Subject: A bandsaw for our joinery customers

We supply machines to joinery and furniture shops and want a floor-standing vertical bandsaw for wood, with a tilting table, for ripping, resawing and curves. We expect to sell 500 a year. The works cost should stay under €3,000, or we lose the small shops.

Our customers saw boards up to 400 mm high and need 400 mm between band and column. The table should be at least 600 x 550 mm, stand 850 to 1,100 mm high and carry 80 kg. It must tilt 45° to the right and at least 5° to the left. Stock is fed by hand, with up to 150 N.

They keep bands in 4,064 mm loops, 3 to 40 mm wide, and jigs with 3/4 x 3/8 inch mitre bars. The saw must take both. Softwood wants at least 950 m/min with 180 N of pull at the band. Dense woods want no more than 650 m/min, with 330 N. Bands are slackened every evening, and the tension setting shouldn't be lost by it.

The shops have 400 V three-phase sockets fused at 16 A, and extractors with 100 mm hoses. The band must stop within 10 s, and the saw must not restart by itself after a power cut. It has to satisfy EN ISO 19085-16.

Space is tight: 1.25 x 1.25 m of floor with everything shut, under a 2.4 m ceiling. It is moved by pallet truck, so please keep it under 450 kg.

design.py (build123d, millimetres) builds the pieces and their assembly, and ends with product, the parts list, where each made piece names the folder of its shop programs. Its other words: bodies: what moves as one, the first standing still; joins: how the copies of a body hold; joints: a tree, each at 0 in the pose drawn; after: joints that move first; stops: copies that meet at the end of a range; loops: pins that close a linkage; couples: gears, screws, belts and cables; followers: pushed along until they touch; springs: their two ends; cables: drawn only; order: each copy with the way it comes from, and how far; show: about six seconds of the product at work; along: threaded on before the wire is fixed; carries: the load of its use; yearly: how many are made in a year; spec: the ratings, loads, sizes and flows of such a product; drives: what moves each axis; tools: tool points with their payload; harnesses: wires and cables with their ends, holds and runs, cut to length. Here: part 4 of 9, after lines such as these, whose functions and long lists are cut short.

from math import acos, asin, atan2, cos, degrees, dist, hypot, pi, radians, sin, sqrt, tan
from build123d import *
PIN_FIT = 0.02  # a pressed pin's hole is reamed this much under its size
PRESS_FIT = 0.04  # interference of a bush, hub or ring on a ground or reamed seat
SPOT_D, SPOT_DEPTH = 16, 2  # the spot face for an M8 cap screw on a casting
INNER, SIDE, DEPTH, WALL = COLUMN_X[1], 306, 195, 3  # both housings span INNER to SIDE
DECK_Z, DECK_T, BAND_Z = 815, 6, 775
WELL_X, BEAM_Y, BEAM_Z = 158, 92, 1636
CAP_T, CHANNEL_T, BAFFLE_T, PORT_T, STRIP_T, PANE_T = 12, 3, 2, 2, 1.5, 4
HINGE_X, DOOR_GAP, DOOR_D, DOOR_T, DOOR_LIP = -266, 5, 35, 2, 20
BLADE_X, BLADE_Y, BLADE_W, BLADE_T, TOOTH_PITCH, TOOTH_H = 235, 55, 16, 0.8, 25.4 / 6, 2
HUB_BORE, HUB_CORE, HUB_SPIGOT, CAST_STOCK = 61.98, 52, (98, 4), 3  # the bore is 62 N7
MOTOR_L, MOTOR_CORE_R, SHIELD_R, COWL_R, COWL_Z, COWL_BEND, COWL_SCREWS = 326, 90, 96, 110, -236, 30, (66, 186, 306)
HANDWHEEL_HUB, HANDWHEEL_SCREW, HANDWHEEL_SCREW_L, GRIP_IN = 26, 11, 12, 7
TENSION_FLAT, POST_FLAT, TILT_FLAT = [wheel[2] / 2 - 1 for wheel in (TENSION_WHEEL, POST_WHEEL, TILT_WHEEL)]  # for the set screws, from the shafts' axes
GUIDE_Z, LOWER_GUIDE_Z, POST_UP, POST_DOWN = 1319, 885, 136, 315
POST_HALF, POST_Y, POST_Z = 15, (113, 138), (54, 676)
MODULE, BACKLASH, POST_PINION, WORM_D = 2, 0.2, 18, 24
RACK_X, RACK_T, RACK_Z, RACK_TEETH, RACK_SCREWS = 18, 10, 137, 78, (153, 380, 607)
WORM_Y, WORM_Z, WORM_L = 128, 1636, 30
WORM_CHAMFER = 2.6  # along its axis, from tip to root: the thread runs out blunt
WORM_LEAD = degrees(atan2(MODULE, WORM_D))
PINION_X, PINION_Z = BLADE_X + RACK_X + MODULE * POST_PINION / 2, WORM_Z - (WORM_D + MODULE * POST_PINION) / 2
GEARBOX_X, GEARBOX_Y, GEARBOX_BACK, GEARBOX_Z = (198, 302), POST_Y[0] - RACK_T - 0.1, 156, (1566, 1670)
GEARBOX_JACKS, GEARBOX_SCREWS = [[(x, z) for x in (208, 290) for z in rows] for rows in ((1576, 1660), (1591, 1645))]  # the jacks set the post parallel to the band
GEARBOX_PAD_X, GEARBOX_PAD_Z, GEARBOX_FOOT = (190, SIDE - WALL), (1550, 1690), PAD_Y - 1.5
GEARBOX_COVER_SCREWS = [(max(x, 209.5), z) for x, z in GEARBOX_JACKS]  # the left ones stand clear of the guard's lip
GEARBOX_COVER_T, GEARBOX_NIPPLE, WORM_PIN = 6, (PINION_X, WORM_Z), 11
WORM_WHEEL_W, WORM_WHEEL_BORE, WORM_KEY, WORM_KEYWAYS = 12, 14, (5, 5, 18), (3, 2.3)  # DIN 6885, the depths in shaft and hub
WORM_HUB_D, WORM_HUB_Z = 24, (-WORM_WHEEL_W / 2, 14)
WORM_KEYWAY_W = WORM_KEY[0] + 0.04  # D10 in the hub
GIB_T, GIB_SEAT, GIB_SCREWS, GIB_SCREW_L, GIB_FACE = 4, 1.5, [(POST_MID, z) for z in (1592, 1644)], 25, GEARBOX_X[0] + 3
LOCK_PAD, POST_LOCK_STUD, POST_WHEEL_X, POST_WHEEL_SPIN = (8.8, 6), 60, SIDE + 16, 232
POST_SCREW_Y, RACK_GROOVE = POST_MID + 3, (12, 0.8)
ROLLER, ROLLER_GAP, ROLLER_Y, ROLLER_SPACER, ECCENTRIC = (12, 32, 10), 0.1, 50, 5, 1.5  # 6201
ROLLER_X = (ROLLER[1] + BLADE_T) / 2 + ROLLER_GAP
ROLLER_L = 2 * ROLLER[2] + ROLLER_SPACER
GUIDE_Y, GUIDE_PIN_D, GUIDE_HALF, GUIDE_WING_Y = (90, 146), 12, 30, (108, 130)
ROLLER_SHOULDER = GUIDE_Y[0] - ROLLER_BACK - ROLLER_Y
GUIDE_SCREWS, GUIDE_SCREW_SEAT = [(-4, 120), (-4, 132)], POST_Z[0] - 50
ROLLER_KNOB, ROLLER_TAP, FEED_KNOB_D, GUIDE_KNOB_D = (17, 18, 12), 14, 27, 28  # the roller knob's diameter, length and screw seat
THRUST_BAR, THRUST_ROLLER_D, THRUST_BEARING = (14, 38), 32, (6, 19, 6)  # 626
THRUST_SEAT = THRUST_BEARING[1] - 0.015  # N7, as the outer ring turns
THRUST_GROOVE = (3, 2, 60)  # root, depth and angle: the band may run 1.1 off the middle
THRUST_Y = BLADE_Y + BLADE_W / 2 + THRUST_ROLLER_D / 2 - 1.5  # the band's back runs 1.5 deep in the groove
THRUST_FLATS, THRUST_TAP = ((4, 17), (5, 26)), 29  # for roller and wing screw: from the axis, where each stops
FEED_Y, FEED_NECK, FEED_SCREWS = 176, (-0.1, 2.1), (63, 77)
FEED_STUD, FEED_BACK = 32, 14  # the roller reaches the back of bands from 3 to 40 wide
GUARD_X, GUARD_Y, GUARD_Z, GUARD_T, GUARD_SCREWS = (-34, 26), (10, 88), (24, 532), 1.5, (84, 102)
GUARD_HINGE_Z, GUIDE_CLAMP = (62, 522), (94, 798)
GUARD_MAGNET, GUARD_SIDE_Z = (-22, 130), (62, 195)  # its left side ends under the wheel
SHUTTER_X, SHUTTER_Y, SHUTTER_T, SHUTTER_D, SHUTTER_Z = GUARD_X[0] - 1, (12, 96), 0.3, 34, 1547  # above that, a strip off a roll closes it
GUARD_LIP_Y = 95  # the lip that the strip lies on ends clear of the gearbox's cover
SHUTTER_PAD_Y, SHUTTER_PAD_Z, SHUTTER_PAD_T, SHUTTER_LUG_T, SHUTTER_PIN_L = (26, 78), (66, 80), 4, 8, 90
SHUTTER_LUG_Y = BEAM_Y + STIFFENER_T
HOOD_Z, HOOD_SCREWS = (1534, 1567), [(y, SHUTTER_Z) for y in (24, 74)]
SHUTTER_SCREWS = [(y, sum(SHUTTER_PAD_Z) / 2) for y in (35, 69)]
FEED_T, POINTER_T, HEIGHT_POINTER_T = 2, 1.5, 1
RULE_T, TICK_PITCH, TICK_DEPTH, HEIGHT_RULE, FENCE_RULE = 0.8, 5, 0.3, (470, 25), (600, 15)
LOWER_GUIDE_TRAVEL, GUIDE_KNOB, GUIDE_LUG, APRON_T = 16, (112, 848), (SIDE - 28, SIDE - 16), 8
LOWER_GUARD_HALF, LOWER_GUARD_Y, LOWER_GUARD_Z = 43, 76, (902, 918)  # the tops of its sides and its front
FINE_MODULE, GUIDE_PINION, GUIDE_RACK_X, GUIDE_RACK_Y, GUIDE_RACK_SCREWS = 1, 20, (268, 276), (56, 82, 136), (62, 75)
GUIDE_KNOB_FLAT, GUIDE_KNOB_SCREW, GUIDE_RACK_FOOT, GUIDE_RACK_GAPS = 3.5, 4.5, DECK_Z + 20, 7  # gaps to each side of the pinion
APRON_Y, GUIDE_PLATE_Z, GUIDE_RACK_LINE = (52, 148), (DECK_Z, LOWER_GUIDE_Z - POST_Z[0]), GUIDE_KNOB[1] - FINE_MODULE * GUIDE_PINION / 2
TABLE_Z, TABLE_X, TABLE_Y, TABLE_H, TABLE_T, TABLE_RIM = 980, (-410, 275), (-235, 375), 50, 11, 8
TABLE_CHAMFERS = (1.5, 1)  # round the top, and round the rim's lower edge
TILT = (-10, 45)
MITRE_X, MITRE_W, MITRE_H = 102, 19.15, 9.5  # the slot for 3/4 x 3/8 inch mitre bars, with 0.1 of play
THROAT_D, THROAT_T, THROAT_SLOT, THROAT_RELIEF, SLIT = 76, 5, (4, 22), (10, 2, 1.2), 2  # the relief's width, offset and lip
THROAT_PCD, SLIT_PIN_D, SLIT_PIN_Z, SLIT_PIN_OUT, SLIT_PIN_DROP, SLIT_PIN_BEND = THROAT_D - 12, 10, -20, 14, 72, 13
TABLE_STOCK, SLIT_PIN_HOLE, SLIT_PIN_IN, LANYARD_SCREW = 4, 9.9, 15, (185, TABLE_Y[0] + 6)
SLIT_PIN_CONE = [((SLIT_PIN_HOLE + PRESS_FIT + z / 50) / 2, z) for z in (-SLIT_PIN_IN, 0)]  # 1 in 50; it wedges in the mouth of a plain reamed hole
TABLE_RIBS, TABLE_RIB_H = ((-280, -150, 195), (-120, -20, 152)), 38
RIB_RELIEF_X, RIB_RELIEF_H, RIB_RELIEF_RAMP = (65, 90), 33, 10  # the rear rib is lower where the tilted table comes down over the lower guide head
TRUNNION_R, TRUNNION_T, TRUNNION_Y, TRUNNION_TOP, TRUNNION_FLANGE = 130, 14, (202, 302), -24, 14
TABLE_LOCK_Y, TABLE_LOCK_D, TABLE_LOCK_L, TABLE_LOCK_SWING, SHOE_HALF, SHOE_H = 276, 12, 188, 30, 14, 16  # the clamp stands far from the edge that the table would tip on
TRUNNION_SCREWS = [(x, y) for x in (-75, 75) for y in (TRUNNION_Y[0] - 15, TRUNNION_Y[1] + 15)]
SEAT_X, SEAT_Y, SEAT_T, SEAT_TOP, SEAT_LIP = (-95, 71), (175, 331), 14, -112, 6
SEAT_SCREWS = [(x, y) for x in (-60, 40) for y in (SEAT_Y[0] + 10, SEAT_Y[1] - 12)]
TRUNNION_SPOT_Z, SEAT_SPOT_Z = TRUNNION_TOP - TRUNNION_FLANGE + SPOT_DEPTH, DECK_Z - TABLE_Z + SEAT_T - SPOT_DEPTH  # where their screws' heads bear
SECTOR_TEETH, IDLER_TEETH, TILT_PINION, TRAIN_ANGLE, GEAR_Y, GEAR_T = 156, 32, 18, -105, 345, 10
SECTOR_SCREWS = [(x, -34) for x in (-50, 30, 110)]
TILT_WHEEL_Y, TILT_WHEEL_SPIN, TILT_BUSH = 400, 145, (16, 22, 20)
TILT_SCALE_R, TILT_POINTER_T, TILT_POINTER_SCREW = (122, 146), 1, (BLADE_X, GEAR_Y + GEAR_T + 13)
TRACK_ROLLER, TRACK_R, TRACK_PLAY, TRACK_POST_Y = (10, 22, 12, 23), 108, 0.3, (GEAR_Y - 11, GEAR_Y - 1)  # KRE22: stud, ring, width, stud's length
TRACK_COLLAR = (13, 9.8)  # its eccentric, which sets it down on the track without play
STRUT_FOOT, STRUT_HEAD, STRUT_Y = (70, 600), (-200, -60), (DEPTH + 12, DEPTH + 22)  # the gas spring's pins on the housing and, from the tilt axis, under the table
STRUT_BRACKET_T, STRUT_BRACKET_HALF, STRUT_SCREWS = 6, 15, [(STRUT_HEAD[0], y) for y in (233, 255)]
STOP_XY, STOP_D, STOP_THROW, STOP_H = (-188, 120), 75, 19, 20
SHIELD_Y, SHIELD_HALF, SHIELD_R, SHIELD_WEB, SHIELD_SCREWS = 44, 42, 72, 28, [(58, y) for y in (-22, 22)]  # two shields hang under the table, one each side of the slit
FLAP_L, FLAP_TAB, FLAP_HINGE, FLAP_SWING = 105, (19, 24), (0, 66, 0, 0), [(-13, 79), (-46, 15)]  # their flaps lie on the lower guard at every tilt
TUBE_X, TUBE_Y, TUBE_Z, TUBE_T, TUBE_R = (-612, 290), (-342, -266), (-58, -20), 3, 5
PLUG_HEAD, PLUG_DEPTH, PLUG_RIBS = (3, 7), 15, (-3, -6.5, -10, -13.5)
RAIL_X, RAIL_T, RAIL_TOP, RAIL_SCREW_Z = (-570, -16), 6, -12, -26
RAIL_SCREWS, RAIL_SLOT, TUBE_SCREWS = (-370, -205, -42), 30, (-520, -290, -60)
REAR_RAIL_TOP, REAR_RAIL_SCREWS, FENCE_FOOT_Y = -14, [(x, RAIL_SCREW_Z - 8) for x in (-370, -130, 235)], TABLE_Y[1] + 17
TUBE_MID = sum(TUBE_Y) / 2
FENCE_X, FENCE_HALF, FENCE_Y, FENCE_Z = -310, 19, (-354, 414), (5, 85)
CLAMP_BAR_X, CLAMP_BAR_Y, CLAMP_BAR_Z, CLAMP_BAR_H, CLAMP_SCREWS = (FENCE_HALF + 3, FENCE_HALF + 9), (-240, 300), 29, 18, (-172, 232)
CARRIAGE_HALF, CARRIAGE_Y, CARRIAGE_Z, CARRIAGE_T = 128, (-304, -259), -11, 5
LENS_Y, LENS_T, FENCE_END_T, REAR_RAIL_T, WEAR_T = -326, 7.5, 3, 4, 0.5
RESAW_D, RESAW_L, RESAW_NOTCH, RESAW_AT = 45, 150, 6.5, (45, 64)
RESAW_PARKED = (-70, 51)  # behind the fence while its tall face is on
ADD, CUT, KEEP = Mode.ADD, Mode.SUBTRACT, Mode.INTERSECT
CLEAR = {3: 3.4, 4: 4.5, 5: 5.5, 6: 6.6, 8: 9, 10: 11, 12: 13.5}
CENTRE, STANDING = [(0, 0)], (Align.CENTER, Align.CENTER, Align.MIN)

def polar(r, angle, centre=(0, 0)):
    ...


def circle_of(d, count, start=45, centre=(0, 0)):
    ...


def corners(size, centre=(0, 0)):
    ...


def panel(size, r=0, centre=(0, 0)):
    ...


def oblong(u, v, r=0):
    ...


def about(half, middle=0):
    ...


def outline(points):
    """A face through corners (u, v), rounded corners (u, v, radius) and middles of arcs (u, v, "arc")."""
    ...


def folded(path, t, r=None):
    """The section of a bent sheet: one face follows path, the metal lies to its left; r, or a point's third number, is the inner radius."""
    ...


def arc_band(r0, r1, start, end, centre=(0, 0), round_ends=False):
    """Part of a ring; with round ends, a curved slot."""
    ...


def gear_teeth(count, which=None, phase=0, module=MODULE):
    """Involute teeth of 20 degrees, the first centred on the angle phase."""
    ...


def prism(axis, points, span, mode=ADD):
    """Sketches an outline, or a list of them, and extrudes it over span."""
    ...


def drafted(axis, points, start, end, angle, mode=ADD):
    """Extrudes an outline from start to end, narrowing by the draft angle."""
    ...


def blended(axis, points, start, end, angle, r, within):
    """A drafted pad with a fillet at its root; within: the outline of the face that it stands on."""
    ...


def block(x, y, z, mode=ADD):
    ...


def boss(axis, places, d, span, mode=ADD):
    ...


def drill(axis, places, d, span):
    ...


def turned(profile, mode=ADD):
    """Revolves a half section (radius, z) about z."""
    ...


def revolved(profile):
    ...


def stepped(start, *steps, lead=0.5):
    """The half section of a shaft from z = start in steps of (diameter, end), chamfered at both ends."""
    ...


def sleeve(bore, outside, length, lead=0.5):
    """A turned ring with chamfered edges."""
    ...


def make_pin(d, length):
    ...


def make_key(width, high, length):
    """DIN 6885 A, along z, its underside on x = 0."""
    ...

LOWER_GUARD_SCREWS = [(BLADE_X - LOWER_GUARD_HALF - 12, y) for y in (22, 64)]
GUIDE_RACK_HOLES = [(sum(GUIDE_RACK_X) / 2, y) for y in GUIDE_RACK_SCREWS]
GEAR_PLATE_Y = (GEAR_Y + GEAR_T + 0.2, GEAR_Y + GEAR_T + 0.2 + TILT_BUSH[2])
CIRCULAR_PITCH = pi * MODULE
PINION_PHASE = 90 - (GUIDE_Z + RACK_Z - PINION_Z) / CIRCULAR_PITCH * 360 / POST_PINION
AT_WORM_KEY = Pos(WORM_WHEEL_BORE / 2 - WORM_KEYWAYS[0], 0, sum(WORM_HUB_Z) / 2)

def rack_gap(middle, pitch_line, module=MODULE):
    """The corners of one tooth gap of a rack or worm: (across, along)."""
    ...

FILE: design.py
def post_gearbox_casting():
    """A block on five legs, with stock at both ends; it parts at the block's back."""
    legs = [panel((19, 19 + abs(z - screw)), 7, (x, (z + screw) / 2)) for (x, z), (_, screw) in zip(GEARBOX_JACKS, GEARBOX_SCREWS)]
    with BuildPart() as casting:
        drafted("y", oblong(GEARBOX_X, GEARBOX_Z, 6), GEARBOX_BACK, GEARBOX_Y - CAST_STOCK, 1)
        blended("y", [*legs, panel((19, 19), 7, (BLADE_X, WORM_Z))], GEARBOX_BACK, GEARBOX_FOOT + CAST_STOCK, 1.5, 3, oblong(GEARBOX_X, GEARBOX_Z, 6))
    return casting.part


def make_post_gearbox():
    left, right = about(POST_HALF + 0.05, BLADE_X)
    with BuildPart() as housing:
        add(post_gearbox_casting())
        block((GIB_FACE, GEARBOX_X[1]), (GEARBOX_Y, GEARBOX_FOOT), GEARBOX_Z, KEEP)
        drill("x", GIB_SCREWS, 6, (GIB_FACE, left))
        block((left - GIB_T - 0.5, right), (GEARBOX_Y, POST_Y[1] + 0.05), GEARBOX_Z, CUT)
        block((left, BLADE_X + RACK_X + MODULE + 1), (GEARBOX_Y, POST_Y[0] + 1), GEARBOX_Z, CUT)
        drill("y", [(PINION_X, PINION_Z)], MODULE * (POST_PINION + 2) + 2, (GEARBOX_Y, WORM_Y + 6.2))
        prism("y", oblong((right - 12, PINION_X), (PINION_Z - 14, WORM_Z), 5.5), (GEARBOX_Y, WORM_Y + 6.2), CUT)  # opens the wheel's room into the post's way
        prism("y", oblong((right - 12, PINION_X + WORM_L / 2 + 0.1), (WORM_Z - 19, WORM_Z + 20), 5.5), (GEARBOX_Y, WORM_Y + 16), CUT)
        drill("y", [(PINION_X, PINION_Z)], 12, (GEARBOX_Y, GEARBOX_BACK))
        drill("x", [(WORM_Y, WORM_Z)], 12, (PINION_X, GEARBOX_X[1]))
        drill("y", GEARBOX_COVER_SCREWS, 6, (GEARBOX_Y, GEARBOX_Y + 16))
        drill("y", GEARBOX_SCREWS, 8, (GEARBOX_FOOT - 20, GEARBOX_FOOT))
        drill("y", [(BLADE_X, WORM_Z)], 8, (POST_Y[1], GEARBOX_FOOT))
        drill("y", [(BLADE_X, WORM_Z)], CLEAR[8], (POST_Y[1], GEARBOX_FOOT - 20))
    return housing.part


def make_post_gib():
    """Takes up the post's play; it hangs on the tips of its screws."""
    face = BLADE_X - POST_HALF - 0.05
    with BuildPart() as gib:
        block((face - GIB_T, face), POST_Y, GEARBOX_Z)
        drill("x", GIB_SCREWS, 6.1, (face - GIB_T, face - GIB_T + GIB_SEAT))
    return gib.part


def make_lock_pad():  # keeps the lock screw from marking the post
    return make_pin(*LOCK_PAD)


def make_gearbox_cover():
    y = (GEARBOX_Y - GEARBOX_COVER_T, GEARBOX_Y)
    with BuildPart() as cover:
        prism("y", oblong(GEARBOX_X, GEARBOX_Z, 4), y)
        drill("y", GEARBOX_COVER_SCREWS, CLEAR[6], y)
        drill("y", [(PINION_X, PINION_Z)], 12, y)
        drill("y", [GEARBOX_NIPPLE], 6, y)
    return cover.part


def make_post_pinion():
    """+z to the front, from the worm wheel's middle."""
    face, key = WORM_Y - POST_Y[0], make_key(*WORM_KEY)
    with BuildPart() as pinion:
        turned(stepped(-24, (11.95, WORM_HUB_Z[0]), (WORM_WHEEL_BORE + PRESS_FIT, WORM_HUB_Z[1]), (20, face + 1), (11.95, face + RACK_T + GEARBOX_COVER_T)))
        prism("z", gear_teeth(POST_PINION, phase=PINION_PHASE), (face + 0.5, face + RACK_T))
        with Locations(AT_WORM_KEY):
            add(key, mode=CUT)
    return pinion.part


def make_worm_wheel():
    twist, z = degrees(WORM_WHEEL_W * tan(radians(WORM_LEAD)) / (MODULE * POST_PINION / 2)), about(WORM_WHEEL_W / 2)
    with BuildPart() as wheel:
        add(Solid.extrude_linear_with_rotation(Pos(0, 0, z[0]) * outline(gear_teeth(POST_PINION, phase=-twist / 2)), (0, 0, z[0]), (0, 0, WORM_WHEEL_W), twist))
        boss("z", CENTRE, WORM_HUB_D, (0, WORM_HUB_Z[1]))
        drill("z", CENTRE, WORM_WHEEL_BORE, WORM_HUB_Z)
        block((0, WORM_WHEEL_BORE / 2 + WORM_KEYWAYS[1]), about(WORM_KEYWAY_W / 2), WORM_HUB_Z, CUT)
    return wheel.part


def worm_blank():
    """Its half section before the thread is cut."""
    (tip, _), (root, _), *_ = rack_gap(0, WORM_D / 2)
    return [(r, side * z) for side in (-1, 1) for r, z in ((6, WORM_L / 2), (root - 0.2, WORM_L / 2), (tip, WORM_L / 2 - WORM_CHAMFER))[::-side]]


def make_worm():  # one start, right hand
    gap, blank = rack_gap(0, WORM_D / 2), revolved(worm_blank())
    with BuildPart() as turn:
        with BuildLine():
            Helix(CIRCULAR_PITCH, CIRCULAR_PITCH, WORM_D / 2)
        with BuildSketch(Plane.XZ):
            add(outline([(gap[0][0] + 0.5, gap[0][1] - 0.5 * tan(radians(20))), *gap[1:3], (gap[3][0] + 0.5, gap[3][1] + 0.5 * tan(radians(20)))]))
        sweep(is_frenet=True)
    with BuildPart() as worm:
        add(blank, rotation=(0, 0, 45))
        for k in range(-3, 3):
            with Locations((0, 0, k * CIRCULAR_PITCH)):
                add(turn.part, mode=CUT)
        drill("y", [(0, WORM_PIN)], 3 - PIN_FIT, about(WORM_D))
    return worm.part


def make_worm_shaft():
    """+z to the right, from the worm's middle."""
    seat = POST_WHEEL_X - PINION_X
    with BuildPart() as shaft:
        turned(stepped(-WORM_L / 2, (11.96, GEARBOX_X[1] + 0.1 - PINION_X), (18, seat), (11.96, seat + HANDWHEEL_HUB + 2)))
        drill("x", [(0, WORM_PIN)], 3 - PIN_FIT, about(8))
        with Locations(Rot(0, 0, POST_WHEEL_SPIN) * Pos(POST_FLAT + 2, 0, seat + 16)):
            Box(4, 12, 28, mode=CUT)
    return shaft.part


def make_guide_head():
    low, top, waist = -14 - ECCENTRIC, POST_Z[0], 13
    with BuildPart() as head:
        prism("y", oblong(about(GUIDE_HALF), (low, waist), 5), GUIDE_Y)
        prism("y", [(-24, 0), (25, 0), (25, waist), (18.5, waist + 6.5, "arc"), (25, waist + 13), (28, waist + 13, 2), (28, top, 5), (-POST_HALF, top), (-POST_HALF, waist, 6.5), (-24, waist)], (POST_Y[0], GUIDE_Y[1]))
        drill("y", [(x, -ECCENTRIC) for x in about(ROLLER_X)] + [THRUST_BAR], GUIDE_PIN_D, GUIDE_Y)
        for side in (-1, 1):
            drill("x", [(GUIDE_WING_Y[0], -ECCENTRIC)], 6, (side * ROLLER_X, side * GUIDE_HALF))
        drill("x", [(GUIDE_WING_Y[1], THRUST_BAR[1])], 6, (THRUST_BAR[0], GUIDE_HALF))
        drill("z", GUIDE_SCREWS, CLEAR[6], (low, top))
        drill("z", GUIDE_SCREWS, 10.5, (low, GUIDE_SCREW_SEAT))
    return head.part


def make_roller_pin():
    """+z to the rear, from the roller's face; the shank lies off the roller's axis."""
    with BuildPart() as pin:
        turned(stepped(0.3, (ROLLER[0], ROLLER_L + 1)))
        boss("z", CENTRE, 17, (ROLLER_L, ROLLER_SHOULDER))
        boss("z", [(0, ECCENTRIC)], GUIDE_PIN_D - 0.04, (ROLLER_SHOULDER, GUIDE_Y[1] - ROLLER_Y - 10))
        drill("z", CENTRE, 5, (0, ROLLER_TAP))
    return pin.part


def make_roller_knob():
    (d, length, seat), bore = ROLLER_KNOB, CLEAR[5] / 2
    with BuildPart() as knob:
        turned([(bore, 0), (d / 2, 0), (d / 2, length, 1), (4.5, length), (4.5, seat), (bore, seat)])
    return knob.part


def make_roller_spacer():
    bore, land, rim, relief = ROLLER[0] / 2 + 0.05, 8.5, ROLLER[1] / 2 - 0.5, 0.4
    with BuildPart() as spacer:
        turned([(bore, 0), (land, 0), (land, relief), (rim, relief), (rim, ROLLER_SPACER - relief), (land, ROLLER_SPACER - relief), (land, ROLLER_SPACER), (bore, ROLLER_SPACER)])
    return spacer.part


def make_thrust_roller():
    r, seat, (root, depth, angle) = THRUST_ROLLER_D / 2, THRUST_SEAT / 2, THRUST_GROOVE
    mouth = root / 2 + depth * tan(radians(angle / 2))
    with BuildPart() as roller:
        turned([(seat, -4), (r, -4, 0.5), (r, -mouth), (r - depth, -root / 2), (r - depth, root / 2), (r, mouth), (r, 4, 0.5), (seat - 1, 4), (seat - 1, 3), (seat, 3)])
    return roller.part


THRUST_END = FEED_Y - 18 - THRUST_Y


def make_thrust_bar():
    """+z to the rear, from the roller's axis."""
    end = THRUST_END
    with BuildPart() as bar:
        turned(stepped(-9, (GUIDE_PIN_D - 0.04, end)))
        block((-7, -THRUST_FLATS[0][0]), about(7), (-9, THRUST_FLATS[0][1]), CUT)
        block((THRUST_FLATS[1][0], 7), about(7), (THRUST_FLATS[1][1], end), CUT)  # the wing screw's flat keeps it upright
        drill("x", CENTRE, 6, about(7))
        drill("z", CENTRE, 6, (end - THRUST_TAP, end))
    return bar.part


def make_feed_bracket():
    with BuildPart() as bracket:
        prism("z", folded([(0, FEED_Y), (POST_HALF + 13, FEED_Y), (POST_HALF + 13, GUIDE_Y[1] + 4), (POST_HALF, GUIDE_Y[1] + 4), (POST_HALF, POST_Y[0] + 6)], FEED_T), (THRUST_BAR[1] - 12, FEED_SCREWS[1] + 8))
        block((0, 40), (POST_Y[0], FEED_Y - 8), (0, POST_Z[0] + 1), CUT)
        drill("x", [(POST_SCREW_Y, z) for z in FEED_SCREWS], CLEAR[6], (POST_HALF, POST_HALF + 2))
        prism("y", oblong((-10, THRUST_BAR[0] + 4.1), about(4.1, THRUST_BAR[1]), 4.05), (FEED_Y, FEED_Y + 2), CUT)
    return bracket.part


def make_feed_knob():
    """Its neck turns in the bracket's fork; +z to the rear."""
    with BuildPart() as knob:
        turned(stepped(-FEED_STUD, (6, -2), (13, FEED_NECK[0]), (8, FEED_NECK[1]), (FEED_KNOB_D, 16), lead=1))
    return knob.part


GUARD_PIN = (GUARD_X[1] - GUARD_T - DOOR_GAP / 2, GUARD_Y[0] + GUARD_T + DOOR_GAP / 2)
GUARD_HINGE = (sum(GUARD_HINGE_Z) / 2, GUARD_HINGE_Z[1] - GUARD_HINGE_Z[0], 0, 0)
GUARD_BLOCK_Z = (GUARD_SCREWS[0] - 8, GUARD_SCREWS[1] + 8)


def make_blade_guard():
    with BuildPart() as guard:
        prism("z", folded([(GUARD_X[1], GUARD_PIN[1] + 3), (GUARD_X[1], GUARD_Y[1]), (GUARD_X[0] + GUARD_T, GUARD_Y[1]), (GUARD_X[0] + GUARD_T, GUARD_LIP_Y)], GUARD_T), GUARD_Z)
        fillet(guard.edges().filter_by(Axis.X).group_by(Axis.Y)[0], 5)
        block(GUARD_X, (GUARD_Y[1] - 8, SHUTTER_Y[1]), (0, GUARD_SIDE_Z[0]), CUT)
        prism("x", oblong((56, 100), about(7, THRUST_BAR[1] + 2), 6.9), (20, 30), CUT)
        drill("y", [(0, z) for z in GUARD_SCREWS], CLEAR[5], (GUARD_Y[1] - GUARD_T, GUARD_Y[1]))
    return guard.part


def make_magnet_arm():
    """The guard's fourth side; its lip carries the door's magnet."""
    back, arm, lip = GUARD_Y[1] - GUARD_T, GUARD_X[0] + 2 * GUARD_T, GUARD_Y[0] + GUARD_T + 3
    with BuildPart() as bracket:
        prism("z", folded([(-6, back), (arm, back), (arm, lip), (GUARD_MAGNET[0] + 6, lip)], GUARD_T), GUARD_SIDE_Z)
        drill("x", SHUTTER_SCREWS, CLEAR[5], (arm, arm + GUARD_T))
    return bracket.part


def make_shutter_pad():
    x = (SHUTTER_X, SHUTTER_X + SHUTTER_PAD_T)
    with BuildPart() as pad:
        prism("x", oblong(SHUTTER_PAD_Y, SHUTTER_PAD_Z, 2), x)
        drill("x", SHUTTER_SCREWS, 4, x)
    return pad.part


def make_shutter_strip():
    """The length that the guard has drawn off the roll; its edges lie on the door's return and the guard's lip."""
    x = (SHUTTER_X - SHUTTER_T, SHUTTER_X)
    with BuildPart() as strip:
        block(x, SHUTTER_Y, (SHUTTER_PAD_Z[0], SHUTTER_Z - GUIDE_Z))
        drill("x", SHUTTER_SCREWS, CLEAR[4], x)
    return strip.part


def make_shutter_roll():
    """The rest of the strip on its spool; +z to the front, from the lug."""
    with BuildPart() as roll:
        boss("z", CENTRE, SHUTTER_D - 2 * SHUTTER_T, [SHUTTER_LUG_Y - y for y in SHUTTER_Y])
        boss("z", CENTRE, 16, (0.2, SHUTTER_PIN_L - 0.2))
        drill("z", CENTRE, 10.1, (0, SHUTTER_PIN_L))
    return roll.part


def make_shutter_hood():
    """Keeps the dust off the roll."""
    wall, (low, top) = WELL_X - 2, HOOD_Z
    with BuildPart() as hood:
        prism("y", folded([(BLADE_X + SHUTTER_X - 2, top), (wall, top), (wall, low)], GUARD_T), (2 * WALL, BEAM_Y))
        drill("x", HOOD_SCREWS, CLEAR[4], (wall, wall + GUARD_T))
    return hood.part


def make_guard_block():
    with BuildPart() as spacer:
        block(about(POST_HALF), (GUARD_Y[1], POST_Y[0]), GUARD_BLOCK_Z)
        drill("y", [(0, z) for z in GUARD_SCREWS], CLEAR[5], (GUARD_Y[1], POST_Y[0]))
    return spacer.part


def make_guard_door():
    left, top = GUARD_X[0], GUARD_Z[1]
    with BuildPart() as door:
        prism("z", folded([(left, GUARD_Y[0] + 12), (left, GUARD_Y[0]), (GUARD_PIN[0] - 3, GUARD_Y[0])], GUARD_T), (0, top))
        fillet(door.edges().filter_by(Axis.Y).group_by(Axis.X)[-1], 4)
        prism("y", [(left - 1, top - 32), (left + 4, top - 32), (*polar(32, 135, (left + 36, top - 32)), "arc"), (left + 36, top), (left - 1, top)], GUARD_Y, CUT)
        prism("y", oblong((-16, 8), (-5, 48), 2), GUARD_Y, CUT)
    return door.part


def make_guard_window():
    with BuildPart() as pane:
        block((-24, 16), (0, PANE_T), (0, 56))
    return pane.part


def make_rule(length, width):
    """Along x; every second tick is long."""
    with BuildPart() as rule:
        block((0, length), (0, width), (0, RULE_T))
        prism("z", [oblong(about(0.2, x), y) for places, y in rule_ticks(length, width) for x in places], (RULE_T - TICK_DEPTH, RULE_T), CUT)
    return rule.part


def rule_ticks(length, width):
    return [(range(first * TICK_PITCH, length, 2 * TICK_PITCH), (1, width * share)) for first, share in ((1, 0.35), (2, 0.6))]


def make_height_rule():
    return make_rule(*HEIGHT_RULE)


def make_fence_rule():
    return make_rule(*FENCE_RULE)


def make_height_pointer():
    """Hangs from its screw under the head's floor."""
    with BuildPart() as pointer:
        prism("y", folded([(7, 0), (-23, 0), (-23, -34)], HEIGHT_POINTER_T), about(8))
        prism("x", [(-9, -12), (-9, -35), (9, -35), (9, -12), (-6, -34), (-8, -34), (-3, -22)], (-24, -20), CUT)
        drill("z", CENTRE, CLEAR[4], (-1, 0))
    return pointer.part


def make_lower_guide_bracket():
    with BuildPart() as bracket:
        prism("z", [(BLADE_X - 14, 100, 3), (SIDE - 22, 100, 5), (SIDE - 22, APRON_Y[0], 3), (SIDE + APRON_T, APRON_Y[0]), (SIDE + APRON_T, APRON_Y[1]), (BLADE_X - 14, APRON_Y[1], 3)], GUIDE_PLATE_Z)
        drill("z", [(BLADE_X - x, y) for x, y in GUIDE_SCREWS], 6, GUIDE_PLATE_Z)
    return bracket.part


def make_guide_apron():
    x = (SIDE, SIDE + APRON_T)
    with BuildPart() as apron:
        prism("x", [(APRON_Y[0], DECK_Z), (APRON_Y[0], 785, 4), (APRON_Y[1], 785, 4), (APRON_Y[1], DECK_Z)], x)
        prism("x", panel((2 * LOWER_GUIDE_TRAVEL + 8, 8.4), 4.1, GUIDE_CLAMP), x, CUT)
    return apron.part


def make_guide_lug():
    (front, rear), foot, top = about(12, GUIDE_KNOB[0]), GUIDE_PLATE_Z[1], GUIDE_KNOB[1] + 12
    with BuildPart() as lug:
        prism("x", [(front, foot), (rear, foot), (rear, top, 5), (front, top, 5)], GUIDE_LUG)
        drill("x", [GUIDE_KNOB], 8, GUIDE_LUG)
    return lug.part


def guide_rack_blank():
    """Its foot stands on the deck, its arm reaches over the bracket."""
    (front, heel, tip), arm, top = GUIDE_RACK_Y, GUIDE_PLATE_Z[1] + 0.5, GUIDE_RACK_LINE + FINE_MODULE
    with BuildPart() as blank:
        prism("x", [(front, DECK_Z), (heel, DECK_Z), (heel, arm, 1), (tip, arm), (tip, top), (heel - 2, top), (heel - 2, GUIDE_RACK_FOOT, 1), (front, GUIDE_RACK_FOOT)], GUIDE_RACK_X)
    return blank.part


def make_guide_rack():
    with BuildPart() as rack:
        add(guide_rack_blank())
        prism("x", [[p[::-1] for p in rack_gap(GUIDE_KNOB[0] + k * pi * FINE_MODULE, GUIDE_RACK_LINE, FINE_MODULE)] for k in range(-GUIDE_RACK_GAPS, GUIDE_RACK_GAPS + 1)], GUIDE_RACK_X, CUT)
        drill("z", GUIDE_RACK_HOLES, CLEAR[4], (DECK_Z, GUIDE_RACK_FOOT))
    return rack.part


def make_guide_pinion():
    """+z to the right, from the lug's outer face; the flat looks along x."""
    back, face = GUIDE_RACK_X[0] - GUIDE_LUG[1], GUIDE_LUG[0] - GUIDE_LUG[1] - 0.2
    with BuildPart() as pinion:
        prism("z", gear_teeth(GUIDE_PINION, module=FINE_MODULE), (back, face))
        turned(stepped(face - 1, (7.96, 14)))
        block((GUIDE_KNOB_FLAT, 5), about(4), (1, 14), CUT)
    return pinion.part


def make_guide_knob():
    with BuildPart() as knob:
        turned(stepped(0, (16, 8), (GUIDE_KNOB_D, 18), lead=1))
        drill("z", CENTRE, 8, (0, 18))
        drill("x", [(0, GUIDE_KNOB_SCREW)], 4, (0, 8))
    return knob.part


def make_lower_guard():
    (left, right), (sides, front), rear = about(LOWER_GUARD_HALF, BLADE_X), LOWER_GUARD_Z, LOWER_GUARD_Y
    with BuildPart() as guard:
        prism("z", folded([(left, rear), (left, -GUARD_T), (right, -GUARD_T), (right, rear)], GUARD_T), (DECK_Z + 4, sides))
        prism("y", oblong((left + 4, right - 4), (LOWER_GUIDE_Z, front), 3), (-GUARD_T, 0))
        prism("y", oblong(about(14, BLADE_X), (DECK_Z - 16, DECK_Z + 8), 2), (-GUARD_T, 0))  # covers the deck's slit
        prism("y", folded([(left - 20, DECK_Z), (left + GUARD_T, DECK_Z), (left + GUARD_T, DECK_Z + 10)], GUARD_T), (10, rear))
        drill("z", LOWER_GUARD_SCREWS, CLEAR[5], (DECK_Z, DECK_Z + GUARD_T))
    return guard.part


# ---------------------------------------------------------------- table, from the tilt axis

THROAT_SCREWS = circle_of(THROAT_PCD, 4)
TRUNNION_PAD, SECTOR_PAD, SECTOR_SWELL = (about(110), (TRUNNION_Y[0] - 28, TRUNNION_Y[1] + 28)), (-90, 150), 12
STRUT_PAD = about(STRUT_BRACKET_HALF + 5, STRUT_HEAD[0]), (STRUT_Y[0] - 10, STRUT_SCREWS[1][1] + 16)
MITRE_RIB = 22, 18, -21  # under the mitre slot: half width at root and crest, level of the crest
SECTOR_SEAT = oblong((SECTOR_PAD[0] - 12, SECTOR_PAD[1] + 12), (GEAR_Y - 12, GEAR_Y + GEAR_T), 8), -18  # its outline and floor


def table_bay(x, y):
    """The outline of a hollow in the underside; the rear rim swells into it where it carries the sector."""
    points, (left, right) = oblong(x, y, 8), SECTOR_PAD
    if x[0] < left < right < x[1] and y[1] > GEAR_Y:
        points[3:3] = [(right + SECTOR_SWELL, y[1], 8), (right, y[1] - SECTOR_SWELL, 8), (left, y[1] - SECTOR_SWELL, 8), (left - SECTOR_SWELL, y[1], 8)]
    return points


def table_casting():
    """With stock on top, sides and pads; it parts on the plate's underside."""
    (left, right), (front, rear), under = TABLE_X, TABLE_Y, -TABLE_T
    inside = (left + TABLE_RIM, right - TABLE_RIM), (front + TABLE_RIM + 4, rear - TABLE_RIM - 4)
    bays = [list(zip([ends[0] + 1, *(at + 4 for at in ribs)], [*(at - 4 for at in ribs), ends[1] - 1])) for ends, ribs in zip(inside, TABLE_RIBS)]
    (root, crest, low), ends = MITRE_RIB, about(right - left, MITRE_X)
    floor = [(ends[0], 0), (ends[0], under), *[(MITRE_X + side * half, z, 5) for side in (-1, 1) for half, z in ((crest, low), (root, under))[::side]], (ends[1], under), (ends[1], 0)]
    near, far = RIB_RELIEF_X
    relief = [(near - RIB_RELIEF_RAMP, -TABLE_RIB_H - 1), (far + RIB_RELIEF_RAMP, -TABLE_RIB_H - 1), (far, -RIB_RELIEF_H, 10), (near, -RIB_RELIEF_H, 10)]
    with BuildPart() as top:
        prism("y", floor, TABLE_Y)
    with BuildPart() as pockets:
        drafted("z", [table_bay(x, y) for x in bays[0] for y in bays[1]], -TABLE_RIB_H, under / 2, 2)
        drafted("z", [oblong(*pad, 8) for pad in (TRUNNION_PAD, STRUT_PAD)], 0, TRUNNION_TOP - CAST_STOCK, 2, CUT)
        add(top.part, mode=CUT)
        fillet(pockets.edges(Select.NEW), 4)
    with BuildPart() as casting:
        for end in (TABLE_STOCK, -TABLE_H):
            drafted("z", oblong((left - TABLE_STOCK, right + TABLE_STOCK), (front - TABLE_STOCK, rear + TABLE_STOCK), 8), under, end, 1)
        drafted("z", table_bay(*inside), -TABLE_H, -TABLE_RIB_H, 2, CUT)
        add(pockets.part, mode=CUT)
        prism("y", relief, about(8, TABLE_RIBS[1][-1]), CUT)
    return casting.part


def table_runs():
    """The sections that are milled along an axis: the mitre slot, the band's slit and the chamfers of top and rim."""
    mitre = [(MITRE_X + side * x, z) for side in (1, -1) for x, z in ((MITRE_W / 2, 1), (MITRE_W / 2, -MITRE_H), (12, -MITRE_H), (12, -MITRE_H - 3.5))[::side]]
    runs = [("y", mitre, (TABLE_Y[0] - 1, TABLE_Y[1] + 1)), ("y", corners((SLIT, TABLE_H + 2), (0, -TABLE_H / 2)), (TABLE_Y[0] - 1, BLADE_Y))]
    return runs + [(axis, [(edge - (size + 1) * way, z + up), (edge + way, z + up), (edge + way, z - (size + 1) * up)], (span[0] - 1, span[1] + 1))
                   for size, z, up in zip(TABLE_CHAMFERS, (0, -TABLE_H), (1, -1))
                   for axis, edges, span in (("y", TABLE_X, TABLE_Y), ("x", TABLE_Y, TABLE_X)) for edge, way in zip(edges, (-1, 1))]


SHIELD_PLACES = [Pos(0, SHIELD_Y) * Rot(0, 0, turn) for turn in (0, 180)]
FLAP_PIN = (LOWER_GUARD_HALF, -TABLE_T - GUARD_T - DOOR_GAP / 2)


def make_table_shield():
    """Its cheeks are quarters of a disc about the tilt axis, before and behind the band; they turn inside the lower guard."""
    top, bend = -TABLE_T, -TABLE_T - 2 * GUARD_T - 2
    edge, foot = sqrt(SHIELD_R ** 2 - bend ** 2), -sqrt(SHIELD_R ** 2 - SLIT ** 2)
    with BuildPart() as shield:
        prism("x", folded([(SHIELD_HALF, -SHIELD_R), (SHIELD_HALF, top), (-SHIELD_HALF, top), (-SHIELD_HALF, -SHIELD_R)], GUARD_T), (0, SHIELD_R))
        prism("y", [(SLIT, bend, 2), (SLIT, foot), (*polar(SHIELD_R, -45), "arc"), (edge, bend), (edge, top), (SHIELD_WEB, top), (SHIELD_WEB, bend, 1)], about(SHIELD_HALF), KEEP)
        drill("z", SHIELD_SCREWS, CLEAR[4], (top - GUARD_T, top))
    return shield.part


def make_shield_flap():
    """From its hinge's pin; a finger lifts it by the tab in front, to set the rollers."""
    half, (reach, high) = FLAP_HINGE[1] / 2, FLAP_TAB
    with BuildPart() as flap:
        prism("x", [(half, -3, 3), (-half, -3, 3), (-half, high - FLAP_L, 2), (-half - reach, high - FLAP_L, 3), (-half - reach, -FLAP_L, 3), (half, -FLAP_L, 3)], (0, GUARD_T))
    return flap.part


def make_table():
    front, rear = (TABLE_Y[0], TABLE_Y[0] + 16), (GEAR_Y + GEAR_T, TABLE_Y[1])
    with BuildPart() as table:
        add(table_casting())
        prism("z", oblong(TABLE_X, TABLE_Y, 5), (-TABLE_H, 0), KEEP)
        for pad in (TRUNNION_PAD, STRUT_PAD):
            block(*pad, (-TABLE_H, TRUNNION_TOP), CUT)
        prism("z", SECTOR_SEAT[0], (-TABLE_H, SECTOR_SEAT[1]), CUT)
        for run in table_runs():
            prism(*run, CUT)
        drill("z", [(0, BLADE_Y)], THROAT_D, (-THROAT_T - 1, 0))
        drill("z", [(0, BLADE_Y)], THROAT_D - 20, (-TABLE_T, 0))
        drill("y", [(x, RAIL_SCREW_Z) for x in RAIL_SCREWS], 8, front)
        drill("y", [(0, SLIT_PIN_Z)], SLIT_PIN_HOLE, front)
        drill("y", REAR_RAIL_SCREWS + SECTOR_SCREWS, 8, rear)
        drill("z", TRUNNION_SCREWS + STRUT_SCREWS, 8, (TRUNNION_TOP, TRUNNION_TOP + 15))
        drill("z", [LANYARD_SCREW], 4, (-TABLE_H, 12 - TABLE_H))
        drill("z", [(side * x, SHIELD_Y + y) for side in (-1, 1) for x, y in SHIELD_SCREWS], 4, (-TABLE_T, 6 - TABLE_T))
    return table.part


def make_throat_insert():
    (slot, end), (relief, aside, lip) = THROAT_SLOT, THROAT_RELIEF
    with BuildPart() as insert:
        turned(stepped(-THROAT_T, (THROAT_D - 0.1, 0), lead=0.3))
        for width, x, top in ((slot, 0, 0), (relief, aside, -lip)):  # relieved for the tilt
            with BuildSketch(Plane.XY.offset(top)):
                SlotCenterPoint((x, -THROAT_D / 2), (x, end), width)
            extrude(amount=-THROAT_T, mode=CUT)
        drill("z", THROAT_SCREWS, 4, (-THROAT_T, 0))
    return insert.part


def make_slit_pin():
    """Its bent handle hangs between table and fence tube, which keeps it in; it is turned up to draw the pin."""
    r = SLIT_PIN_D / 2
    with BuildPart() as pin:
        with BuildLine(Plane.YZ):
            FilletPolyline((0, 0), (0, SLIT_PIN_OUT), (-SLIT_PIN_DROP - r, SLIT_PIN_OUT), radius=SLIT_PIN_BEND)
        with BuildSketch():
            Circle(r)
        sweep()
        turned([(0, -SLIT_PIN_IN), *SLIT_PIN_CONE, (0, 0)])
        chamfer(pin.faces().sort_by(Axis.Z)[0].edges(), 0.8)
        chamfer(pin.faces().sort_by(Axis.Y)[0].edges(), 1)
        drill("x", [(-SLIT_PIN_DROP, SLIT_PIN_OUT)], 2, about(SLIT_PIN_D))  # for the lanyard
    return pin.part


def segment(r, top):
    x = sqrt(r ** 2 - top ** 2)
    return [(-x, top), (0, -r, "arc"), (x, top)]


def cut_about_y(section):
    """Revolves a section (radius, y) about the tilt axis and takes it away."""
    with BuildSketch() as sketch:
        add(outline(section))
    revolve(sketch.sketch, Axis.Y, mode=CUT)


def trunnion_core():
    """The hollow with its print, and the slot whose ends stop the tilt."""
    r, top = TRUNNION_R - TRUNNION_T, TRUNNION_TOP + CAST_STOCK
    slot = [polar(TABLE_LOCK_D / 2, a + 90 * side, polar(reach, a)) for a, side in ((TILT[0] - 90, -1), (TILT[1] - 90, 1)) for reach in (r - 16, TRUNNION_R + CAST_STOCK)[::-side]]
    (left, _), (right, _), (x, _) = slot[1], slot[2], segment(r, top)[2]
    with BuildPart() as core:
        prism("y", segment(r, top), (TRUNNION_Y[0] + 8, TRUNNION_Y[1] - 8))
        fillet(core.edges().filter_by(GeomType.CIRCLE), 3)
        drafted("z", oblong(about(x), (TRUNNION_Y[0] + 8, TRUNNION_Y[1] - 8)), top, top + 25, 5)
        prism("y", [*slot[:2], (left + 1, -150), (right - 3, -150), *slot[2:]], about(TABLE_LOCK_D / 2 + 1, TABLE_LOCK_Y))
    return core.part


def trunnion_pattern():
    """With stock on the top and round the arc; it parts under the flange."""
    top, under = TRUNNION_TOP + CAST_STOCK, TRUNNION_TOP - TRUNNION_FLANGE
    body, flange = oblong(about(2 * TRUNNION_R), (TRUNNION_Y[0] - 4.5, TRUNNION_Y[1] + 4.5)), oblong(about(90), (TRUNNION_Y[0] - 25, TRUNNION_Y[1] + 25), 8)
    with BuildPart() as pattern:
        drafted("z", body, under, -TRUNNION_R - 5, 1)
        blended("z", body, under, -TRUNNION_R - 5, 1, 3, flange)
        prism("y", [(-TRUNNION_R - 1, under), *segment(TRUNNION_R + CAST_STOCK, under - 25), (TRUNNION_R + 1, under)], SEAT_Y, KEEP)
        drafted("z", oblong(about(TRUNNION_R + 1), (TRUNNION_Y[0] - 4.5, TRUNNION_Y[1] + 4.5)), under, top, 1)
        drafted("z", flange, under, top, 2)
    return pattern.part

def trunnion_arc():
    """The turned faces as (radius, y)."""
    land = TRUNNION_R - SEAT_LIP - 2
    return [(land, TRUNNION_Y[0] - 6), (land, TRUNNION_Y[0]), (TRUNNION_R, TRUNNION_Y[0]), (TRUNNION_R, TRUNNION_Y[1]), (land, TRUNNION_Y[1]), (land, TRUNNION_Y[1] + 6)]


def make_trunnion():
    arc = trunnion_arc()
    with BuildPart() as trunnion:
        add(trunnion_pattern())
        add(trunnion_core(), mode=CUT)
        split(bisect_by=Plane.XY.offset(TRUNNION_TOP), keep=Keep.BOTTOM)
        cut_about_y([*arc, (2 * TRUNNION_R, arc[-1][1]), (2 * TRUNNION_R, arc[0][1])])
        drill("z", TRUNNION_SCREWS, CLEAR[8], (TRUNNION_TOP - TRUNNION_FLANGE, TRUNNION_TOP))
        drill("z", TRUNNION_SCREWS, SPOT_D, (-TRUNNION_R, TRUNNION_SPOT_Z))
    return trunnion.part


def trunnion_seat_casting():
    """With stock under the foot and in the trough; it parts on the foot's top."""
    foot, face = DECK_Z - TABLE_Z, DECK_Z - TABLE_Z + SEAT_T
    with BuildPart() as casting:
        drafted("z", oblong(SEAT_X, SEAT_Y, 4), face, foot - CAST_STOCK, 2)
        blended("z", oblong(about(SEAT_X[1] - 1), (TRUNNION_Y[0] - 7, TRUNNION_Y[1] + 7), 3), face, SEAT_TOP, 1, 2.5, oblong(SEAT_X, SEAT_Y, 4))
        drill("y", CENTRE, 2 * (TRUNNION_R - SEAT_LIP - CAST_STOCK), SEAT_Y)
    return casting.part


def seat_trough():
    """The turned faces as (radius, y); the lips guide the trunnion."""
    lip, (front, rear) = TRUNNION_R - SEAT_LIP, (TRUNNION_Y[0] - 0.1, TRUNNION_Y[1] + 0.1)
    return [(lip, front - 10), (lip, front), (TRUNNION_R, front), (TRUNNION_R, rear), (lip, rear), (lip, rear + 10)]


def make_trunnion_seat():
    foot, trough = DECK_Z - TABLE_Z, seat_trough()
    with BuildPart() as seat:
        add(trunnion_seat_casting())
        split(bisect_by=Plane.XY.offset(foot))
        cut_about_y([*trough, (0, trough[-1][1]), (0, trough[0][1])])
        drill("z", SEAT_SCREWS, CLEAR[8], (foot, foot + SEAT_T))
        drill("z", SEAT_SCREWS, SPOT_D, (SEAT_SPOT_Z, SEAT_TOP))
        drill("z", [(0, TABLE_LOCK_Y)], CLEAR[TABLE_LOCK_D], (foot, 0))
    return seat.part


def make_trunnion_shoe():
    r = TRUNNION_R - TRUNNION_T
    with BuildPart() as shoe:
        prism("y", [polar(r, -101), (0, -r, "arc"), polar(r, -79), (polar(r, -79)[0], SHOE_H - r), (polar(r, -101)[0], SHOE_H - r)], about(SHOE_HALF, TABLE_LOCK_Y))
        drill("z", [(0, TABLE_LOCK_Y)], TABLE_LOCK_D, (-r, 0))
    return shoe.part


def make_tilt_sector():
    teeth = gear_teeth(SECTOR_TEETH, range(-8, 37), TRAIN_ANGLE)
    y = (GEAR_Y, GEAR_Y + GEAR_T)
    with BuildPart() as sector:
        prism("y", [*teeth, (teeth[-1][0], -22, 4), (teeth[0][0], -22, 4)], y)
        drill("y", SECTOR_SCREWS, CLEAR[8], y)
        prism("y", arc_band(*about(TRACK_ROLLER[1] / 2 + TRACK_PLAY, TRACK_R - TRACK_PLAY), TILT[0] - 91, TILT[1] - 89, round_ends=True), y, CUT)  # its outer edge is the roller's track
    return sector.part


def make_track_post():
    """The table overhangs its trunnion: with the lock open, the roller on this post holds its rear down."""
    foot, top = DECK_Z - TABLE_Z, 16 - TRACK_R
    with BuildPart() as post:
        prism("y", [(-8, foot), (32, foot), (14, top, 12), (-16, top, 12)], TRACK_POST_Y)
        drill("y", [(0, -TRACK_R)], TRACK_COLLAR[0], TRACK_POST_Y)
    return post.part


def make_track_stud():
    d, _, width, length = TRACK_ROLLER
    return revolved(stepped(-length, (d, -TRACK_COLLAR[1]), (TRACK_COLLAR[0], 0), (17.5, 0.6), (12, width + 0.7), (17.5, width + 1.3), lead=0.3))


def make_track_ring():
    return sleeve(12.05, *TRACK_ROLLER[1:3], lead=0.3)


def make_strut_bracket():
    (x, z), t = STRUT_HEAD, STRUT_BRACKET_T
    with BuildPart() as bracket:
        prism("x", folded([(STRUT_SCREWS[1][1] + 12, TRUNNION_TOP), (STRUT_Y[0] - t, TRUNNION_TOP), (STRUT_Y[0] - t, z - 13)], t, 7.5), about(STRUT_BRACKET_HALF, x))
        fillet(bracket.edges().filter_by(Axis.Y).group_by(Axis.Z)[0], 10)
        drill("z", STRUT_SCREWS, CLEAR[8], (TRUNNION_TOP - t, TRUNNION_TOP))
        drill("y", [STRUT_HEAD], 8, (STRUT_Y[0] - t, STRUT_Y[0]))
    return bracket.part


def make_strut_end(d, length, bore=0):
    """The gas spring's rod or tube, along z from its eye. It lifts with 77 N m on the level table and 54 at 45 degrees, against 83 and 67 of weight."""
    y = about((STRUT_Y[1] - STRUT_Y[0]) / 2 - 0.1)
    with BuildPart() as end:
        turned(stepped(16, (d, length), lead=1))
        prism("y", [(-9, 0), (0, -9, "arc"), (9, 0), (6, 18), (-6, 18)], y)
        drill("y", CENTRE, 10.1, y)
        if bore:
            drill("z", CENTRE, bore, (30, length))
    return end.part


def dial_ticks(radii, span):
    """One for each degree, every fifth long: the angle, and the radii of its ends."""
    inner, outer = radii
    return [(angle, (outer - round((outer - inner) * (0.35 if angle % 5 else 0.6)), outer - 1)) for angle in range(span[0], span[1] + 1)]


def make_dial(radii, span):
    with BuildPart() as dial:
        prism("z", arc_band(*radii, span[0] - 4, span[1] + 4), (0, RULE_T))
        ticks = [[polar(side, angle + 90, polar(r, angle)) for r, side, _ in oblong(ends, about(0.2))] for angle, ends in dial_ticks(radii, span)]
        prism("z", ticks, (RULE_T - TICK_DEPTH, RULE_T), CUT)
    return dial.part


TILT_DIAL = TILT_SCALE_R, (90 - TILT[1], 90 - TILT[0])


def make_tilt_scale():
    """+z to the rear, so that its y points down."""
    return make_dial(*TILT_DIAL)


def make_tilt_pointer():
    """From its screw on the trunnion bracket."""
    face, tip = GEAR_Y + GEAR_T + RULE_T + 1 - TILT_POINTER_SCREW[1], TABLE_Z - TILT_SCALE_R[1] + 4 - DECK_Z
    with BuildPart() as pointer:
        prism("x", folded([(face, tip), (face, 0), (7, 0)], TILT_POINTER_T), about(7))
        prism("y", [[(7 * side, 8), (7 * side, tip), (0.5 * side, tip)] for side in (-1, 1)], (face, face + TILT_POINTER_T), CUT)
        drill("z", CENTRE, CLEAR[4], (0, TILT_POINTER_T))
    return pointer.part


def make_tilt_idler():
    with BuildPart() as idler:
        prism("z", gear_teeth(IDLER_TEETH), (0, GEAR_T - 0.3))
        drill("z", CENTRE, 10, (0, GEAR_T))
    return idler.part


def make_tilt_pinion():
    """+z to the rear, from the teeth's face; the flat looks along x."""
    seat = TILT_WHEEL_Y - GEAR_Y
    with BuildPart() as pinion:
        prism("z", gear_teeth(TILT_PINION, phase=180 - TRAIN_ANGLE - TILT_WHEEL_SPIN), (0, GEAR_T))
        turned(stepped(1, (15.95, seat + HANDWHEEL_HUB + 2)))
        block((TILT_FLAT, TILT_FLAT + 2), about(8), (seat + 2, seat + 30), CUT)
    return pinion.part


def make_tilt_spacer():
    return sleeve(16, 26, TILT_WHEEL_Y - GEAR_PLATE_Y[1] - 0.1)


def make_stop_disc():
    with BuildPart() as disc:
        turned(stepped(0, (STOP_D, STOP_H - 0.2), lead=1.5))
        drill("z", [(0, 0), (STOP_THROW, 0)], 10, (0, STOP_H))
    return disc.part


# ---------------------------------------------------------------- rails and fence

def make_front_rail():
    low = TUBE_Z[0] - RAIL_T
    with BuildPart() as rail:
        prism("x", folded([(TUBE_Y[0] + 14, low), (TABLE_Y[0], low), (TABLE_Y[0], RAIL_TOP)], RAIL_T, 7.5), RAIL_X)
        fillet(rail.edges().filter_by(Axis.Y).group_by(Axis.Z)[-1], 6)
        prism("y", [panel((RAIL_SLOT, CLEAR[8]), 4.4, (x, RAIL_SCREW_Z)) for x in RAIL_SCREWS], (TABLE_Y[0] - RAIL_T, TABLE_Y[0]), CUT)
        drill("z", [(x, TUBE_MID) for x in TUBE_SCREWS], CLEAR[6], (low, TUBE_Z[0]))
    return rail.part


def make_rear_rail():
    y = TABLE_Y[1]
    with BuildPart() as rail:
        prism("x", folded([(y + 26, REAR_RAIL_TOP), (y, REAR_RAIL_TOP), (y, -48)], REAR_RAIL_T), (TABLE_X[0] - 50, TABLE_X[1] - 12))
        drill("y", REAR_RAIL_SCREWS, CLEAR[8], (y, y + REAR_RAIL_T))
    return rail.part


def make_fence_tube():
    with BuildPart() as tube:
        prism("x", oblong(TUBE_Y, TUBE_Z, TUBE_R), TUBE_X)
        prism("x", oblong((TUBE_Y[0] + TUBE_T, TUBE_Y[1] - TUBE_T), (TUBE_Z[0] + TUBE_T, TUBE_Z[1] - TUBE_T), TUBE_R - TUBE_T), TUBE_X, CUT)
        drill("z", [(x, TUBE_MID) for x in TUBE_SCREWS], 6, (TUBE_Z[0], TUBE_Z[0] + TUBE_T))
    return tube.part


def make_wear_strip():
    with BuildPart() as strip:
        block(TUBE_X, (TUBE_Y[0] - WEAR_T, TUBE_Y[0]), (TUBE_Z[0] + 3, TUBE_Z[1] - 10))
    return strip.part


def make_tube_plug(w, h):
    """Its head is crowned along w; its ribs press on the tube's bore."""
    section = lambda inset: panel((w - 2 * inset, h - 2 * inset), max(TUBE_R - inset, 0.5))
    with BuildPart() as plug:
        prism("z", section(0), (0, PLUG_HEAD[1]))
        prism("y", [(-w / 2, 0), (w / 2, 0), (w / 2, PLUG_HEAD[0]), (0, PLUG_HEAD[1] - 0.1, "arc"), (-w / 2, PLUG_HEAD[0])], about(h), KEEP)
        prism("z", section(TUBE_T + 1.2), (-PLUG_DEPTH, 0))
        for z in PLUG_RIBS:
            prism("z", section(TUBE_T - 0.04), about(0.75, z))
        prism("z", section(TUBE_T + 2.8), (-PLUG_DEPTH, 0), CUT)
    return plug.part


def make_fence_body():
    x = about(FENCE_HALF)
    with BuildPart() as body:
        prism("y", oblong(x, FENCE_Z, TUBE_R), FENCE_Y)
        prism("y", oblong(about(FENCE_HALF - TUBE_T), (FENCE_Z[0] + TUBE_T, FENCE_Z[1] - TUBE_T), TUBE_R - TUBE_T), FENCE_Y, CUT)
        drill("x", [(y, CLAMP_BAR_Z) for y in CLAMP_SCREWS], CLEAR[6], x)
        drill("x", [RESAW_AT], CLEAR[6], x)
        drill("x", [RESAW_PARKED], 6, (x[0], 0))  # parks the resaw post
        drill("z", [(0, FENCE_FOOT_Y)], 6, (FENCE_Z[0], FENCE_Z[0] + TUBE_T))
    return body.part


def make_fence_end():
    with BuildPart() as end:
        prism("y", oblong(about(FENCE_HALF), FENCE_Z, TUBE_R), (FENCE_Y[0] - FENCE_END_T, FENCE_Y[0]))
    return end.part


def make_fence_riser():
    with BuildPart() as riser:
        block(about(15), (CARRIAGE_Y[0] + 2, CARRIAGE_Y[1] - 10), (CARRIAGE_Z, FENCE_Z[0]))
    return riser.part
